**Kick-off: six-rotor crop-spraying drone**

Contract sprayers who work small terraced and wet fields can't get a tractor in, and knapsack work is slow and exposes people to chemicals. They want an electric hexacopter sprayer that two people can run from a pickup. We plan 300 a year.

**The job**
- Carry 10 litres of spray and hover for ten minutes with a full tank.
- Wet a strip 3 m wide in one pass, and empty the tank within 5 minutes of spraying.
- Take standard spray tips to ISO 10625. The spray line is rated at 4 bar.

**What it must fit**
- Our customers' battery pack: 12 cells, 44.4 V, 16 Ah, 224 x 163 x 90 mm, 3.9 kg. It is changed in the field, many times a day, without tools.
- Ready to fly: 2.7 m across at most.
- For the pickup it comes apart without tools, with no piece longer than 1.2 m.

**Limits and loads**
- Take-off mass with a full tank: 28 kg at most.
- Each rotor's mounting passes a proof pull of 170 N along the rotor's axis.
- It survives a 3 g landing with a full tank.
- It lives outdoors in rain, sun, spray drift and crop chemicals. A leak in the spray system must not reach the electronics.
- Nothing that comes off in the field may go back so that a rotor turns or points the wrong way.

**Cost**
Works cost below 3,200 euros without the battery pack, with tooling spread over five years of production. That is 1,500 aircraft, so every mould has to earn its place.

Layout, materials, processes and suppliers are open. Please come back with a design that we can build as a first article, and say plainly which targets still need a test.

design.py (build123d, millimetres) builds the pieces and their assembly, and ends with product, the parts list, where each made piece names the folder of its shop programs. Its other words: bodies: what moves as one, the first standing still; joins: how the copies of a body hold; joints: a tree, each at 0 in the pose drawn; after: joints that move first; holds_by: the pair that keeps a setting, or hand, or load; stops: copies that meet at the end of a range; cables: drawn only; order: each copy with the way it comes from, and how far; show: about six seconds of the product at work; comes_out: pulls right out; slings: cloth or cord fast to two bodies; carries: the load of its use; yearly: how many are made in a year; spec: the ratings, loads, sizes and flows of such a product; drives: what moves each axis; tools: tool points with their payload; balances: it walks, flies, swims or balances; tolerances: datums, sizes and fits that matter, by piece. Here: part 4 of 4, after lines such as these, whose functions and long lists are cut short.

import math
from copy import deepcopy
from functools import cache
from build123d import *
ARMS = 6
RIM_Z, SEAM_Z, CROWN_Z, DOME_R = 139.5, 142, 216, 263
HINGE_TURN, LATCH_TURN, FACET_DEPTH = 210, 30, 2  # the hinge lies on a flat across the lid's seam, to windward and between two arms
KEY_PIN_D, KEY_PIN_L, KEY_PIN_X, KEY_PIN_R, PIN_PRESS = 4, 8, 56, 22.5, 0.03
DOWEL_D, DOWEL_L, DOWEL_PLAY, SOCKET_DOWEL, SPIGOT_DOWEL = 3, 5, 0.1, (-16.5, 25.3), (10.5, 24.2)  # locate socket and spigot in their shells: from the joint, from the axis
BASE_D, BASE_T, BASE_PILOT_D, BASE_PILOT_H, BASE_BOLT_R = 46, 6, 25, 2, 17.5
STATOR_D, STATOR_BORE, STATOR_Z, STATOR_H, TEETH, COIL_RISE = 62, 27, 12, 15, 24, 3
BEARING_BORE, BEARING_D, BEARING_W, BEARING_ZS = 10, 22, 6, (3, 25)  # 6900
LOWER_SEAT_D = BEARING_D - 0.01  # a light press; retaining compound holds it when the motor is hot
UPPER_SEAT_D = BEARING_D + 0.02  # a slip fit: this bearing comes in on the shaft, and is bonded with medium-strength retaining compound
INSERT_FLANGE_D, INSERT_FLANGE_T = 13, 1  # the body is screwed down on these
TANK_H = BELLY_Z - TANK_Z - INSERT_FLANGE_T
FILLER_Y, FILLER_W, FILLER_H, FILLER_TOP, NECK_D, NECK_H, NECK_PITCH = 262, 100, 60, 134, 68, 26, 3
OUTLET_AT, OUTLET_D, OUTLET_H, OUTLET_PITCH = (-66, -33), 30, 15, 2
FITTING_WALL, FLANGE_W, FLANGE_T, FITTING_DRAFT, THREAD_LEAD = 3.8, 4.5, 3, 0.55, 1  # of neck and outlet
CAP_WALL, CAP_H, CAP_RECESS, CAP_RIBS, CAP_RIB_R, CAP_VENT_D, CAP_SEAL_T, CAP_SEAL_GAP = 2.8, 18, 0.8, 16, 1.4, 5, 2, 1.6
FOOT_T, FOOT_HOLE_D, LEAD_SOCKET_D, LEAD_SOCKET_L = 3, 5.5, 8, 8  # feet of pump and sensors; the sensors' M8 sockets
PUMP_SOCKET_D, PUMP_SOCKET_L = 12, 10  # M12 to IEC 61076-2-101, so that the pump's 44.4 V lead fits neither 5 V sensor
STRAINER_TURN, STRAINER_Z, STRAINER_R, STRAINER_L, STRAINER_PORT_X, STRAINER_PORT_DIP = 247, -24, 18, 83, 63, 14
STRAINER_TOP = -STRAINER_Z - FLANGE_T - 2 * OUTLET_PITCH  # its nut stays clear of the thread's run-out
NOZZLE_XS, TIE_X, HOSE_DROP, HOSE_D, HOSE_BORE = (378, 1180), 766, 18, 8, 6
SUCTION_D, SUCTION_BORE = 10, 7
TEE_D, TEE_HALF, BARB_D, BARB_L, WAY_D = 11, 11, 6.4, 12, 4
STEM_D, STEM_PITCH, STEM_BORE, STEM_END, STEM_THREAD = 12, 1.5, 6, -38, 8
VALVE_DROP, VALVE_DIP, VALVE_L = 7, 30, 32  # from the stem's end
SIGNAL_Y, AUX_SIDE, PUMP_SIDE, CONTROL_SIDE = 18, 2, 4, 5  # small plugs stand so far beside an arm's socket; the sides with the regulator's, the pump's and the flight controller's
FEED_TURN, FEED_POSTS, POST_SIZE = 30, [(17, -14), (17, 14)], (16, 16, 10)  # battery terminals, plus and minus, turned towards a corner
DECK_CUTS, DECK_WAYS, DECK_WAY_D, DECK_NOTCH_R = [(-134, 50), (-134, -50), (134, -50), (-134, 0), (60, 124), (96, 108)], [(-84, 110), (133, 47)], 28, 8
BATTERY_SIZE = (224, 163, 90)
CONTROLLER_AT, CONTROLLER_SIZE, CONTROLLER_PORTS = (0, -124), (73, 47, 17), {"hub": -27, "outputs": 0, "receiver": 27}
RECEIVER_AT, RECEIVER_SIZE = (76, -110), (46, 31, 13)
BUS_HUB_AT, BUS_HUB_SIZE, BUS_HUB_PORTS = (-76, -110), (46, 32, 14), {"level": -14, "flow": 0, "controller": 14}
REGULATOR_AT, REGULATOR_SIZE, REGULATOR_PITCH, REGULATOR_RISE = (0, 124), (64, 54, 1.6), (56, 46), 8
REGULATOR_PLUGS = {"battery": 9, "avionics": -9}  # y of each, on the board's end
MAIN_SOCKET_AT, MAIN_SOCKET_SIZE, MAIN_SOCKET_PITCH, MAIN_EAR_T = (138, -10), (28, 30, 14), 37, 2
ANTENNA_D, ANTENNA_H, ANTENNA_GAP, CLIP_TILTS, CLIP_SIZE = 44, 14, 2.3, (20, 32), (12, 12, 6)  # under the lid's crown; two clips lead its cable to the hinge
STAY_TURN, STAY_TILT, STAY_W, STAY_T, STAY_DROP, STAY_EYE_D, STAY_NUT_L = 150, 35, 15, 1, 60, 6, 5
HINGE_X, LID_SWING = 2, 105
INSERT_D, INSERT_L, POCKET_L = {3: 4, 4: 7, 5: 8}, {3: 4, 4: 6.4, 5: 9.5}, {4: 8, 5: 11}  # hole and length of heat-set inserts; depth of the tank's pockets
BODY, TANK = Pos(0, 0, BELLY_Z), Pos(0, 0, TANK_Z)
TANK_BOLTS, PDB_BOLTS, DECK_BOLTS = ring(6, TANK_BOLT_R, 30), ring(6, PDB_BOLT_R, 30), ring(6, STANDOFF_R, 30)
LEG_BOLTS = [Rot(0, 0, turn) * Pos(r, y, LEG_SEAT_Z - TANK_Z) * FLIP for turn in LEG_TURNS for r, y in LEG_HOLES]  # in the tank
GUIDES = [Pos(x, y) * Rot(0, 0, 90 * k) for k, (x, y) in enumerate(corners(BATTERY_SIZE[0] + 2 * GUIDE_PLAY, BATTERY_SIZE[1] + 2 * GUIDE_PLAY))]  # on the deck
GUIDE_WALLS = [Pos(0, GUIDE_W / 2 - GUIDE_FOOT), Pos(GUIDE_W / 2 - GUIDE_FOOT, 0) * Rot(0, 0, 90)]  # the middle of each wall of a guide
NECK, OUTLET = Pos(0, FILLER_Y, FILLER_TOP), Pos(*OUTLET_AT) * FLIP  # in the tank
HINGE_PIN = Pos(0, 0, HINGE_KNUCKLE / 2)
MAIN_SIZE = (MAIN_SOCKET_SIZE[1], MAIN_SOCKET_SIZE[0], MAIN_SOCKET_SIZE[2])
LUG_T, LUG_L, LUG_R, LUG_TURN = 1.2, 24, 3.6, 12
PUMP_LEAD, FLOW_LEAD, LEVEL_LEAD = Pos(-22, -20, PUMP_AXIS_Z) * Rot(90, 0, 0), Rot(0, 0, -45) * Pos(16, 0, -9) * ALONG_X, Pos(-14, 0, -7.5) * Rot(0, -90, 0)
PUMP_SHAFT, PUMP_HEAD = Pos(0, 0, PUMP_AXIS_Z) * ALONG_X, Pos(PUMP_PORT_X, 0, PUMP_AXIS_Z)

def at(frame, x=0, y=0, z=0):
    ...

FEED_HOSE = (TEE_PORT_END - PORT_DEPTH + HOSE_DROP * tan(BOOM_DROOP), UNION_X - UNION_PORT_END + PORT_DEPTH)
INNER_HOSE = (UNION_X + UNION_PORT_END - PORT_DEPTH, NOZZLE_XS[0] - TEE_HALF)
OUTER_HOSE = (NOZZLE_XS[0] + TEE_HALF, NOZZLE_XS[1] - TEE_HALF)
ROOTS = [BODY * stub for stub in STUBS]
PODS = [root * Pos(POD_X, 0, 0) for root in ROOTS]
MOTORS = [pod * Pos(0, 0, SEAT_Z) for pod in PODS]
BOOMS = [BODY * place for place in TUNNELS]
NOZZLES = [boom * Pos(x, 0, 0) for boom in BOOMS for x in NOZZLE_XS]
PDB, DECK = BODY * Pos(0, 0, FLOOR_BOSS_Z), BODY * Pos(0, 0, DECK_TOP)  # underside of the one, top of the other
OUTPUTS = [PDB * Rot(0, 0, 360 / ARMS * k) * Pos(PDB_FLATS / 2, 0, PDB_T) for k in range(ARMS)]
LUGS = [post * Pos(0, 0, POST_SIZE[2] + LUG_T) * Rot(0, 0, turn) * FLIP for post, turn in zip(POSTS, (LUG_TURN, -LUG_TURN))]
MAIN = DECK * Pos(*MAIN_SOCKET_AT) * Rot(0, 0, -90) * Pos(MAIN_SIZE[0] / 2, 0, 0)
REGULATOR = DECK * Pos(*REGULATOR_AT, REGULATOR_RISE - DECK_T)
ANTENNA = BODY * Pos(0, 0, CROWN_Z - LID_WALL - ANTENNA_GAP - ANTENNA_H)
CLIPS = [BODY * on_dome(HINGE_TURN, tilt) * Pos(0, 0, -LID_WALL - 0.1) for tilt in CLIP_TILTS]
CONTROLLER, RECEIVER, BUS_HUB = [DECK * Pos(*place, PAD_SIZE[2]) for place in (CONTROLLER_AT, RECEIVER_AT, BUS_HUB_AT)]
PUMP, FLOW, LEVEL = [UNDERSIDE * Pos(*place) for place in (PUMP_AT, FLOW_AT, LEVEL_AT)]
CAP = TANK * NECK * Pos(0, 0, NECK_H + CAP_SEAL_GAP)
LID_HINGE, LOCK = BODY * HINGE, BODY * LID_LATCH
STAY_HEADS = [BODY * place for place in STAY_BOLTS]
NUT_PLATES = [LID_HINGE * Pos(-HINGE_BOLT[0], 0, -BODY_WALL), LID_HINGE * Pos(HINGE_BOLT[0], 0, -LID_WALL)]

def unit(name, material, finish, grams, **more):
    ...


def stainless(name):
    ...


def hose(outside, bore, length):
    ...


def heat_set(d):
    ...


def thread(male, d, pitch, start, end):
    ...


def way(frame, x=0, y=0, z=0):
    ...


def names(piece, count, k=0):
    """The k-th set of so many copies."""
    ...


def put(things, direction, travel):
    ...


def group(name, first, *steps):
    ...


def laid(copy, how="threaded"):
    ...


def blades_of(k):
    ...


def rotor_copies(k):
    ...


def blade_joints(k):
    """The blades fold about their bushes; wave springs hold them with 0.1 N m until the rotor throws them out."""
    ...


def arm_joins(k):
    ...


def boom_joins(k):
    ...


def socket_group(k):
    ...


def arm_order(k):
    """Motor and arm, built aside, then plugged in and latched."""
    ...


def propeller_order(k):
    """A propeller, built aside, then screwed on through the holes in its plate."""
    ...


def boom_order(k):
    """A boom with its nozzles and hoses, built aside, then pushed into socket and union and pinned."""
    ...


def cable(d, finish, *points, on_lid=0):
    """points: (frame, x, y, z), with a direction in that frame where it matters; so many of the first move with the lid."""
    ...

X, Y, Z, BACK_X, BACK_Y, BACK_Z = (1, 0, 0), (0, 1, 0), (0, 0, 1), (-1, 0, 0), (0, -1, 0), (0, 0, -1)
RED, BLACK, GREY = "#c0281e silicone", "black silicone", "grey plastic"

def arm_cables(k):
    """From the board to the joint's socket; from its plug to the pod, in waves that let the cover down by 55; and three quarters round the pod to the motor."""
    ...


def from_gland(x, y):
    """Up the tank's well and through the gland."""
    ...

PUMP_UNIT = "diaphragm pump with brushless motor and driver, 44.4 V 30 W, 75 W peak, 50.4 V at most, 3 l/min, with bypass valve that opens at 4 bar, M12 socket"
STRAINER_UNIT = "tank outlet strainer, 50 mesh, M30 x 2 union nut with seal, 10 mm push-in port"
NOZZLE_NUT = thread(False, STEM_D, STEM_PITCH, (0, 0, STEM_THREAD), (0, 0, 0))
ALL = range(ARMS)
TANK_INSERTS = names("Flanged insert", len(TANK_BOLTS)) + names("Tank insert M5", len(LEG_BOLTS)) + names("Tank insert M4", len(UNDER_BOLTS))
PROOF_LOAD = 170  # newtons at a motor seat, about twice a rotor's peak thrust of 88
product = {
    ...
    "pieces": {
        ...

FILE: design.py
        "Cable clip": unit("self-adhesive cable clip 12 x 12 for a 3 mm cable", "PA6", "white plastic", 0.4),
        "Gland": {"bought": "GLAND M16"},  # with a three-hole seal for its three leads, drawn as one bore
        "Gland nut": unit("gland lock nut M16 x 1.5", "PA6", "black plastic", 1.2, threads=[thread(False, 16, 1.5, (0, 0, 0), (0, 0, 5))]),
        "Pump body": unit(PUMP_UNIT, "PP", "black plastic", 250),
        "Pump rotor": unit(PUMP_UNIT, "steel", "steel", 70),
        "Flow sensor": unit("turbine flow sensor 0.3 to 6 l/min, 5 V, 8 mm push-in ports, M8 socket", "acetal (POM)", "black plastic", 32),
        "Level sensor": unit("capacitive liquid level sensor 5 V, reads through the wall, M8 socket", "PP", "black plastic", 12),
        "Strainer": unit(STRAINER_UNIT, "PP", "black plastic", 42, threads=[thread(False, OUTLET_D, OUTLET_PITCH, (0, 0, STRAINER_TOP), (0, 0, -STRAINER_Z - OUTLET_H))]),
        "Strainer screen": unit(STRAINER_UNIT, "stainless steel 316", "stainless steel", 4),
        "Tee": unit("push-in tee, 8 mm tube, 10 bar", "PBT-GF30", "black plastic", 10),
        "Hose union": unit("push-in straight union, 8 mm tube, 10 bar", "PBT-GF30", "black plastic", 5),
        "Suction hose": hose(SUCTION_D, SUCTION_BORE, 322),
        "Pump hose": hose(HOSE_D, HOSE_BORE, 222),
        "Riser hose": hose(HOSE_D, HOSE_BORE, 233),
        "Feed hose": hose(HOSE_D, HOSE_BORE, FEED_HOSE[1] - FEED_HOSE[0]),
        "Inner boom hose": hose(HOSE_D, HOSE_BORE, INNER_HOSE[1] - INNER_HOSE[0]),
        "Outer boom hose": hose(HOSE_D, HOSE_BORE, OUTER_HOSE[1] - OUTER_HOSE[0]),
        "Boom end plug": unit("tube end plug or cap, plug for tube dia. 16 x 1-2", "LDPE", "black plastic", 1, flexible=True),
        "Boom pin": unit("detent pin 5 x 20 with ring, stainless, 12 kN double shear", "stainless steel 304", "stainless steel", 6.4),
        "Vent valve": unit("duckbill check valve for a 5 mm hole, opens at 10 mbar", "rubber FKM", "black rubber", 0.3),
        "Ear clamp": unit("one-ear hose clamp 8 mm", "stainless steel 304", "stainless steel", 0.7, flexible=True),
        "Hose tie": unit("cable tie 4.8 x 200, nylon, 220 N", "PA6", "black plastic", 0.9, flexible=True),
        "Anti-drip valve": unit("anti-drip diaphragm check valve, M12 x 1.5 union nut and outlet, opens at 0.7 bar, 10 bar, with seal", "acetal (POM)", "black plastic", 12,
                                threads=[NOZZLE_NUT, thread(True, STEM_D, STEM_PITCH, (0, 0, -VALVE_L), (0, 0, STEM_THREAD + 2 - VALVE_L))]),
        "Spray tip": unit("flat fan spray tip 110-015 in its cap, M12 x 1.5, 0.59 l/min at 3 bar, with seal", "acetal (POM)", "#22b45a plastic", 5, threads=[NOZZLE_NUT]),
        "Battery": unit("lithium polymer battery 12S 44.4 V 16 Ah, 15 C, 30 C peak, with protection board, thermistor and carrying loop", "lithium polymer", "#25282e plastic", 3900),
        "Battery strap": unit("webbing strap 25 mm with cam buckle", "fabric", "#c0281e fabric", 16, flexible=True),
        "Battery socket": unit("battery socket with mounting ears, 8 mm contacts, 110 A, 300 A peak", "PA6", "black plastic", 24),
        "Battery plug": unit("anti-spark battery plug, 8 mm contacts, 110 A, 300 A peak", "PA6", "black plastic", 21),
        "Deck edging": unit("grommet edging for a 1.5 mm panel, 88 long", "rubber EPDM", "black rubber", 0.8, flexible=True),
        "Rim edging": unit("grommet edging for a 1.5 mm panel, 138 long", "rubber EPDM", "black rubber", 1.2, flexible=True),
        "Guide liner": unit("self-adhesive rubber strip 22 x 0.5, 35 long", "rubber EPDM", "black rubber", 0.4),
        "Arm socket XT60": unit("XT60PW board socket, 45 A, 60 A peak", "PA6", "yellow plastic", 4),
        "Arm plug XT60": unit("XT60 plug, 45 A, 60 A peak", "PA6", "yellow plastic", 4),
        "Power post": unit("press-fit board power terminal M8, 36 pins, 250 A", "brass C360", "tin", 19, threads=[thread(False, 8, 1.25, (0, 0, POST_SIZE[2]), (0, 0, 1.5))]),
        "Ring lug": unit("ring terminal M8 for 8 AWG", "copper", "tin", 6.5),
        "Flight controller": unit("flight controller 5 V 3 W, with gyroscopes, accelerometers, barometer and 8 PWM outputs", "aluminium", "black anodised aluminium", 85),
        "Receiver": unit("radio receiver 2.4 GHz, 5 V", "ABS", "black plastic", 18),
        "Bus hub": unit("CAN bus hub 5 V, with sensor inputs", "ABS", "black plastic", 24),
        "Satellite antenna": unit("GNSS antenna with compass, 5 V", "ABS", "black plastic", 28),
        "Deck standoff": unit("male-female hexagon standoff M3 x 15 + 6, 5.5 across flats, brass", "brass", "brass", 3.34,
                              threads=[thread(True, 3, 0.5, (0, 0, -0.75), (0, 0, -6)), thread(False, 3, 0.5, (0, 0, 15), (0, 0, 9))]),
        "Regulator standoff": {"bought": "STANDOFF M3x8"},
        "Clinch nut": {"bought": "CLINCH M3"},
        "Floor insert": {"bought": "INSERT M3x4"},
        **{f"Tank insert M{d}": unit(heat_set(d), "brass C360", "brass", grams, threads=[thread(False, d, pitch, (0, 0, 0), (0, 0, -INSERT_L[d]))]) for d, pitch, grams in ((4, 0.7, 1.5), (5, 0.8, 2.7))},
        "Flanged insert": unit(heat_set(5) + ", with a flange 13 x 1", "brass C360", "brass", 3.6, threads=[thread(False, 5, 0.8, (0, 0, INSERT_FLANGE_T), (0, 0, -INSERT_L[5]))]),
        "Key pin": stainless(f"ISO2338 {KEY_PIN_D}x{KEY_PIN_L}"),
        "Shell dowel": stainless(f"ISO2338 {DOWEL_D}x{DOWEL_L}"),
        "Tank washer": unit("heavy washer DIN 7349 M5, 15 x 2", "stainless steel 304", "stainless steel", 2.4),
        **{piece: unit("large or penny washer ISO7093 M4, 12 x 1", "stainless steel 304", "stainless steel", 0.8) for piece in ("Boom washer", "Cam washer")},
        "Collar nut": stainless("ISO10511 M3"),
        **{piece: stainless("TAPPING 2.9x9.5") for piece in ("Seat screw", "Cover screw")},
        **{piece: stainless("ISO7380 M3x6") for piece in ("Speed controller screw, thread lock", "Distribution board screw, thread lock", "Deck screw, thread lock", "Regulator screw, thread lock", "Fitting screw, thread lock",
                                                         "Joint socket screw, thread lock", "Joint plug screw, thread lock", "Stay screw, nylon patch")},
        "Hinge screw, nylon patch": unit("countersunk screw ISO 7046 M3x8, cross recess", "stainless steel 304", "stainless steel", 0.5, threads=[thread(True, 3, 0.5, (0, 0, -1.7), (0, 0, -8))]),
        **{piece: stainless("ISO7380 M4x8") for piece in ("Motor screw, thread lock", "Pump and sensor screw, thread lock", "Cam screw, thread lock")},
        "Tank screw, thread lock": stainless("ISO7380 M5x14"),
        "Leg screw, thread lock": stainless("ISO7380 M5x12"),
        "Latch screw, thread lock": stainless("ISO7380 M2.5x6"),
        "Catch screw, thread lock": stainless("ISO7380 M2.5x8"),
        "Collar screw": stainless("ISO7380 M3x12"),
        "Post screw, thread lock": stainless("ISO7380 M8x8"),
        "Boom screw, thread lock": stainless("ISO7380 M4x10"),
        "Hub screw, thread lock": stainless("ISO4762 M3x10"),
        "Blade bolt, thread lock": stainless("ISO7380 M5x22"),  # high-strength thread lock, and epoxy in the socket: blades don't come off in the field
    },
    "bodies": {
        "frame": ["Lower shell-1"],  # for transport each arm unlatches and unplugs as it is pulled out, and each boom unpins; all are drawn in place, as part of the frame
        **{f"rotor {k + 1}": rotor_copies(k) for k in ALL},
        **{f"blade {2 * k + j + 1}": [copy] for k in ALL for j, copy in enumerate(blades_of(k))},
        "pump rotor": ["Pump rotor-1"],
        "lid": ["Lid-1", "Hinge moving leaf-1", *names("Hinge screw, nylon patch", 2, 1), "Nut plate-2", "Lid latch housing-1", "Lid latch seal-1", "Lid latch nut-1", "Stay screw, nylon patch-2", "Stay nut-2",
                "Satellite antenna-1", "Damping pad-5", *names("Cable clip", 2)],
        "lid latch": ["Lid latch wing-1", "Lid latch cam-1", "Cam washer-1", "Cam screw, thread lock-1"],
        "fill cap": ["Fill cap-1", "Cap seal-1", "Vent valve-1"],
    },
    "joins": [
        ["Upper shell-1", "Lower shell-1", "glue"], ["Lid gasket-1", "Upper shell-1", "glue"], ["Cap seal-1", "Fill cap-1", "press"], ["Vent valve-1", "Fill cap-1", "snap"],
        ["Filler neck-1", "Tank-1", "weld"], ["Tank outlet-1", "Tank-1", "weld"],
        ["Nut plate-1", "Upper shell-1", "glue"], *[[copy, "Lid-1", "glue"] for copy in ("Nut plate-2", "Damping pad-5", *names("Cable clip", 2))],
        *[[copy, "Lower shell-1", "press"] for copy in names("Floor insert", 12)],  # all inserts are melted in with a hot tip
        *[[copy, "Tank-1", "press"] for copy in TANK_INSERTS],
        *[[copy, "Deck-1", "snap"] for copy in names("Deck edging", 2) + names("Rim edging", ARMS)],
        *[[sole, leg, "glue"] for sole, leg in zip(names("Sole", 4), names("Leg", 4))],
        *[[copy, "Deck-1", "press"] for copy in names("Clinch nut", 10) + names("Regulator standoff", 4)],
        *[[copy, "Deck-1", "glue"] for copy in names("Damping pad", 4) + names("Battery pad", 4)],
        *[[copy, f"Battery guide-{k + 1}", "glue"] for k in range(len(GUIDES)) for copy in names("Guide liner", 2, k)],
        *[[copy, pad, "glue"] for copy, pad in zip(("Flight controller-1", "Flight controller-1", "Receiver-1", "Bus hub-1", "Satellite antenna-1"), names("Damping pad", 5))],
        *[[strap, "Battery-1", "tie"] for strap in names("Battery strap", 2)],  # drawn tight through their cam buckles
        ["Battery plug-1", "Battery socket-1", "press"],  # this plug and those of arms and motors are held by their sprung contacts and part by hand
        *[[copy, "Distribution board-1", "press"] for copy in names("Power post", 2)],
        # the hoses of the pump's line, of the tee and of the unions are held by the collets of push-in ports
        *[[run, port, "press"] for run, ports in (("Suction hose-1", ("Strainer-1", "Pump body-1")), ("Pump hose-1", ("Pump body-1", "Flow sensor-1")), ("Riser hose-1", ("Flow sensor-1", "Tee-1"))) for port in ports],
        *[join for k in ALL for join in arm_joins(k)], *boom_joins(0), *boom_joins(1),
    ],
    "joints": [
        *[{"name": f"rotor {k + 1}", "type": "hinge", "on": "frame", "moves": f"rotor {k + 1}", "at": at(MOTORS[k], z=STATOR_Z), "axis": way(MOTORS[k], z=1)} for k in ALL],
        *[joint for k in ALL for joint in blade_joints(k)],
        {"name": "pump", "type": "hinge", "on": "frame", "moves": "pump rotor", "at": at(PUMP * PUMP_SHAFT), "axis": X},
        {"name": "lid", "type": "hinge", "on": "frame", "moves": "lid", "at": at(LID_HINGE * HINGE_PIN), "axis": way(LID_HINGE, y=-1), "range": [0, LID_SWING],
         "after": {"lid latch": 90}, "holds_by": "hand"},  # past upright it hangs on its stay, clear of the rotors however they stand
        {"name": "lid latch", "type": "hinge", "on": "lid", "moves": "lid latch", "at": at(LOCK), "axis": BACK_Z, "range": [0, 90], "holds_by": ["Lid latch housing-1", "Lid latch wing-1"]},
        {"name": "fill cap", "type": "screw", "on": "frame", "moves": "fill cap", "at": at(CAP), "axis": Z, "pitch": NECK_PITCH, "range": [0, 360 * CAP_H / NECK_PITCH], "comes_out": True},
    ],
    "stops": [{"joint": "lid latch", "at": angle, "between": ["Lid latch wing-1", "Lid latch housing-1"]} for angle in (0, 90)],
    "slings": [["Lid stay-1", "frame", "lid"]],
    "drives": [
        *[{"joint": f"rotor {k + 1}", "by": [f"Stator core-{k + 1}", f"Magnet ring-{k + 1}"], "rated": 1.8, "peak": 2.7, "speed": 5500 * 6, "brake": False} for k in ALL],
        {"joint": "pump", "by": ["Pump body-1", "Pump rotor-1"], "rated": 0.08, "peak": 0.2, "speed": 3000 * 6, "brake": False},
    ],
    "tools": [{"on": "Tank-1", "at": at(TANK, z=TANK_H / 2), "payload_kg": 10}],
    "balances": True,
    # Rails: 44.4 V (50.4 V full), 77 A in hover and 250 A for seconds at the drives' peak, from the battery through the anti-spark plug, which is the main switch,
    #   to the distribution board. From there, each through a 3 A fuse of its own: the pump, 0.7 A and 1.7 A peak; the regulator board, which gives 5 V 1.2 A.
    #   The regulator's inlet is a two-pole XH plug and its outlet a four-pole PH plug, so that neither lead fits the other's socket.
    #   The motors' rail has no fuse, since a blown one would drop the aircraft; the pack has its protection board and each speed controller its current limit.
    # Each motor: three phase leads and a sealed plug from the 60 A speed controller in its pod. That has a 12 AWG pair from an XT60 socket and a signal pair from the header
    #   beside it, both through the blind-mate connector in the arm's joint.
    # Pump: its own driver, by a three-core lead (plus, minus, speed) from the distribution board. Flow sensor, level sensor and antenna: a lead each to the bus hub.
    #   The pump's lead ends in an M12 plug and those of the 5 V sensors in M8 plugs, so that the battery's volts can't be plugged onto a sensor.
    # Flight controller: 5 V and bus from the hub, one lead from the receiver, one to the distribution board for the six motor signals, the pump's speed (PWM output 7) and the battery's volts.
    # There are no brakes, encoders or fans. The stop is on the transmitter, and each speed controller and the pump stop when their signal is lost.
    "cables": [
        *[run for k in ALL for run in arm_cables(k)],
        *[cable(6.5, colour, (DECK, BATTERY_SIZE[0] / 2, -52, 66 + y, X), (DECK, 140 + y, -78, 66 + y, BACK_Y), (DECK, 139 + y, -106, 36 + y / 2, BACK_Z),
                (MAIN, MAIN_SIZE[0] + 20, y, MAIN_SIZE[2] / 2, BACK_X), (MAIN, MAIN_SIZE[0], y, MAIN_SIZE[2] / 2, BACK_X)) for y, colour in ((-5.5, RED), (5.5, BLACK))],
        *[cable(6.5, colour, (lug, LUG_L, 0, LUG_R, X), (PDB * Rot(0, 0, FEED_TURN), 70, side * 8, 9, X), (PDB * Rot(0, 0, FEED_TURN), 96, side * 8, 6, X), (DECK, 113 + 2 * side, 60 + 8 * side, -10),
                (DECK, DECK_WAYS[1][0] + 4 * side, DECK_WAYS[1][1] + 4 * side, -2), (DECK, MAIN_SOCKET_AT[0] + 5.5 * side, 24, 9), (MAIN, -MAIN_SIZE[0], 5.5 * side, MAIN_SIZE[2] / 2, X))
          for lug, side, colour in zip(LUGS, (-1, 1), (RED, BLACK))],
        cable(4, RED, (OUTPUTS[AUX_SIDE], 0, -SIGNAL_Y, 3, X), (BODY, -34, 86, 11), (BODY, -66, 96, 11), (DECK, *DECK_WAYS[0], -1), (DECK, -70, 130, 11), (REGULATOR, -REGULATOR_SIZE[0] / 2, REGULATOR_PLUGS["battery"], 5, X)),
        cable(4, GREY, (REGULATOR, -REGULATOR_SIZE[0] / 2, REGULATOR_PLUGS["avionics"], 4, BACK_X), (DECK, -72, 95, 12), (DECK, -118, 92, 9), (DECK, -136, 50, 9, BACK_Y), (DECK, -136, -60, 9, BACK_Y), (DECK, -124, -96, 9),
              (BUS_HUB, -BUS_HUB_SIZE[0] / 2 - 1.5, 6, 7, X)),
        cable(3, BLACK, (ANTENNA * Rot(0, 0, HINGE_TURN), ANTENNA_D / 2, 0, 4, X), *[(clip, 0, 0, -3.3, X) for clip in CLIPS],  # a loop under the hinge lets the lid open
              *[(BODY * Rot(0, 0, HINGE_TURN), r, 0, z) for r, z in ((158, 148), (166, 122), (196, 94), (196, 62))], (DECK, -132, -114, 13), (BUS_HUB, -BUS_HUB_SIZE[0] / 2 - 1.5, -6, 7, X), on_lid=3),
        cable(3, GREY, (BUS_HUB, BUS_HUB_PORTS["controller"], -BUS_HUB_SIZE[1] / 2 - 1.5, 7, BACK_Y), (DECK, -59, -156, 12), (DECK, -42, -168, 14, X), (CONTROLLER, CONTROLLER_PORTS["hub"], -CONTROLLER_SIZE[1] / 2 - 1.5, 8.5, Y)),
        cable(3, GREY, (RECEIVER, 0, -RECEIVER_SIZE[1] / 2 - 1.5, 6.5, BACK_Y), (DECK, 68, -156, 12), (DECK, 46, -168, 14, BACK_X), (CONTROLLER, CONTROLLER_PORTS["receiver"], -CONTROLLER_SIZE[1] / 2 - 1.5, 8.5, Y)),
        cable(4, "white plastic", (CONTROLLER, CONTROLLER_PORTS["outputs"], -CONTROLLER_SIZE[1] / 2 - 1.5, 8.5, BACK_Y), (DECK, 10, -174, 8), (DECK, 26, -180, -4), (BODY, 32, -158, 12, Y), (BODY, 30, -100, 12, Y),
              (OUTPUTS[CONTROL_SIDE], -1, -SIGNAL_Y, 2.2, BACK_X)),
        cable(4.5, BLACK, (PUMP * PUMP_LEAD, 0, 0, PUMP_SOCKET_L, Z), (TANK, 8, 18, -10), (TANK, 11, -6, 6), *from_gland(2.3, 0), (BODY, -12, -21, 23), (BODY, -48, -20, 20), (BODY, -86, -28, 13), (BODY, -103, -55, 11), (BODY, -78, -78, 11),
              (OUTPUTS[PUMP_SIDE], 0, -SIGNAL_Y, 3, BACK_X)),
        *[cable(2.5, GREY, *start, *from_gland(-2.4, y), (BODY, -14, -40 + y, 24), (BODY, -16 + y, -80, 19), (BODY, -36 + y, -150, 12), (DECK, -52 + y, -174 - y, -2), (DECK, port - 68, -150, 6),
                (BUS_HUB, port, -BUS_HUB_SIZE[1] / 2 - 1.5, 7, Y))
          for start, port, y in (([(FLOW * FLOW_LEAD, 0, 0, LEAD_SOCKET_L, Z), (TANK, -34, 4, 5), (TANK, -14, -10, 10)], BUS_HUB_PORTS["flow"], 1.6),
                                 ([(LEVEL * LEVEL_LEAD, 0, 0, LEAD_SOCKET_L, Z), (TANK, 32, -16, 3), (TANK, 6, -20, 12)], BUS_HUB_PORTS["level"], -1.6))],
    ],
    "order": [
        {"put": ["Lower shell-1"]}, put(names("Floor insert", 12), Z, 10), put(names("Mounting arc", 2), Z, 80),
        *[socket_group(k) for k in ALL],
        group("upper shell", "Upper shell-1", put("Nut plate-1", way(NUT_PLATES[0], z=-1), 10), *[put(f"@socket {k + 1}", way(ROOTS[k], z=-1), 35) for k in ALL]),
        put("@upper shell", Z, 45), put("Gland-1", BACK_Z, 12), put("Gland nut-1", Z, 12),
        *[step for k, boom in enumerate(BOOMS) for step in (put(f"Boom socket-{k + 1}", way(boom, z=-1), 20), put(names("Boom washer", 2, k), way(boom, z=1), 30),
                                                            put(names("Boom screw, thread lock", 2, k), way(boom, z=1), 30))],
        group("cap", "Fill cap-1", put("Cap seal-1", BACK_Z, 22), put("Vent valve-1", Z, 12)),
        *[group(f"leg {n}", f"Leg-{n}", put(f"Sole-{n}", BACK_Z, 5)) for n in (1, 2, 3, 4)],
        group("tank", "Tank-1", put(TANK_INSERTS[:len(TANK_BOLTS)], Z, 15), put(TANK_INSERTS[len(TANK_BOLTS):], BACK_Z, 40),
              put("Filler neck-1", Z, 10), put("Tank outlet-1", BACK_Z, 10),
              *[put(f"@leg {n}", BACK_Z, 35) for n in (1, 2, 3, 4)], put(names("Leg screw, thread lock", len(LEG_BOLTS)), BACK_Z, 40), put(["Pump body-1", "Pump rotor-1"], BACK_Z, 10),
              put(["Flow sensor-1", "Level sensor-1"], BACK_Z, 10), put(names("Pump and sensor screw, thread lock", 8), BACK_Z, 45), put(["Strainer-1", "Strainer screen-1"], BACK_Z, 16), put("@cap", Z, 22),
              laid("Suction hose-1"), laid("Pump hose-1"), laid("Riser hose-1"), put("Tee-1", Z, 40),
              *[put(f"{piece}-{k + 1}", way(boom, x=1), travel) for k, boom in enumerate(BOOMS) for piece, travel in (("Feed hose", 200), ("Hose union", 15))]),
        put("@tank", BACK_Z, 60), *[{"put": [copy], "path": [(0, 0, 10), (-x / 8, -y / 8, 0), (0, 0, RIM_Z)]} for copy, (x, y) in zip(names("Tank washer", 6), TANK_BOLTS)],
        put(names("Tank screw, thread lock", 6), Z, 20),
        group("distribution", "Distribution board-1", put(names("Arm socket XT60", 6) + names("Power post", 2), Z, 10), put(names("Ring lug", 2), Z, 10), put(names("Post screw, thread lock", 2), Z, 10)),
        put("@distribution", Z, 150), put(names("Distribution board screw, thread lock", 6), Z, 15), put(names("Deck standoff", 6), Z, 15),
        *[put(f"Arm plug XT60-{k + 1}", way(OUTPUTS[k], x=1), 10) for k in ALL],
        *[group(f"guide {k + 1}", f"Battery guide-{k + 1}", *[put(copy, way(DECK * guide * wall, x=-1), 8) for copy, wall in zip(names("Guide liner", 2, k), GUIDE_WALLS)]) for k, guide in enumerate(GUIDES)],
        group("deck", "Deck-1", put(names("Clinch nut", 10) + names("Regulator standoff", 4), BACK_Z, 12), put(names("Deck edging", 2), Z, 6),
              *[put(f"Rim edging-{k + 1}", way(OUTPUTS[k], x=1), 20) for k in ALL], put(["Regulator board-1", "Battery socket-1"], Z, 10), *[put(f"@guide {n}", Z, 10) for n in (1, 2, 3, 4)],
              put(names("Regulator screw, thread lock", 4) + names("Fitting screw, thread lock", 10), Z, 10), put(names("Damping pad", 4) + names("Battery pad", 4), Z, 10),
              put(["Flight controller-1", "Receiver-1", "Bus hub-1"], Z, 10)),
        put("@deck", Z, 135), put(names("Deck screw, thread lock", 6), Z, 12), put("Lid gasket-1", Z, 10),
        {"put": ["Lid stay-1", *names("Stay nut", 2)], "path": [way(Rot(0, 0, STAY_TURN), x=-45), (0, 0, 100)]}, put("Stay screw, nylon patch-1", way(STAY_HEADS[0], z=1), 12),
        put("Battery-1", Z, 130), laid("Battery strap-1"), laid("Battery strap-2"), put("Battery plug-1", BACK_Y, 10),
        group("lid", "Lid-1", put("Nut plate-2", way(LID_HINGE, z=-1), 10), put(["Hinge fixed leaf-1", "Hinge moving leaf-1"], way(LID_HINGE, z=1), 10), put(names("Hinge screw, nylon patch", 2, 1), way(LID_HINGE, z=1), 14),
              put(["Damping pad-5", *names("Cable clip", 2)], BACK_Z, 75), put("Satellite antenna-1", BACK_Z, 75), put(["Lid latch housing-1", "Lid latch seal-1", "Lid latch wing-1"], Z, 40),
              *[put(copy, BACK_Z, 20) for copy in ("Lid latch nut-1", "Lid latch cam-1", "Cam washer-1", "Cam screw, thread lock-1")]),
        {"put": ["@lid"], "path": [way(LOCK, x=-7), (0, 0, 90)]}, put(names("Hinge screw, nylon patch", 2), way(LID_HINGE, z=1), 14), put("Stay screw, nylon patch-2", way(STAY_HEADS[1], z=1), 12),
        *[step for k in ALL for step in (*arm_order(k), *propeller_order(k))], *boom_order(0), *boom_order(1),
    ],
    "show": [
        {"move": {"lid latch": 90}, "seconds": 0.3}, {"move": {"lid": LID_SWING}, "seconds": 1}, {"move": {"lid": 0}, "seconds": 0.9}, {"move": {"lid latch": 0}, "seconds": 0.3},
        {"move": {**{f"rotor {k + 1}": 2160 * (-1) ** k for k in ALL}, "pump": 1800}, "seconds": 3.5, "steady": True},
    ],
    "carries": [{"on": ["Tank-1"], "newtons": 98}],
    # grams: an estimate from aircraft of this class, with the battery and an empty tank. watts and rpm: loaded hover.
    # The leads, about 0.5 kg, are drawn without mass
    "spec": {"grams": 15000, "volts": 44.4, "watts": 3400, "run_hours": 0.17, "use": "outdoor, wet", "rpm": 3800,
             "loads": [{"on": "Motor seat-1", "newtons": PROOF_LOAD, "way": way(PODS[0], z=1), "at": at(MOTORS[0])}, {"in": "Nozzle body-1", "bar": 4}],
             "flows": [{"of": "water", "bar": 0.1, "in": at(TANK * OUTLET, z=FLANGE_T), "out": at(PUMP * PUMP_HEAD, y=-10), "bore": SUCTION_BORE - 1},
                       *[{"of": "water", "bar": 4, "in": at(PUMP * PUMP_HEAD, y=10), "out": at(nozzle, z=STEM_END - VALVE_L - 5), "bore": WAY_D - 1} for nozzle in NOZZLES]]},
    "tolerances": {
        "Motor base": {"general": "ISO 2768-mK", "datums": [[BASE_D / 2 - 1, 0, 0], [BASE_PILOT_D / 2, 0, -BASE_PILOT_H / 2]],
                       "features": [{"at": [d / 2, 0, z + BEARING_W / 2], "size": "JS7", "position": 0.03, "ra": 0.8} for d, z in zip((LOWER_SEAT_D, UPPER_SEAT_D), BEARING_ZS)]},
        "Motor shaft": {"general": "ISO 2768-mK", "features": [{"at": [BEARING_BORE / 2, 0, BEARING_ZS[1] + BEARING_W / 2], "size": "js6", "ra": 0.8}]},
    },
}
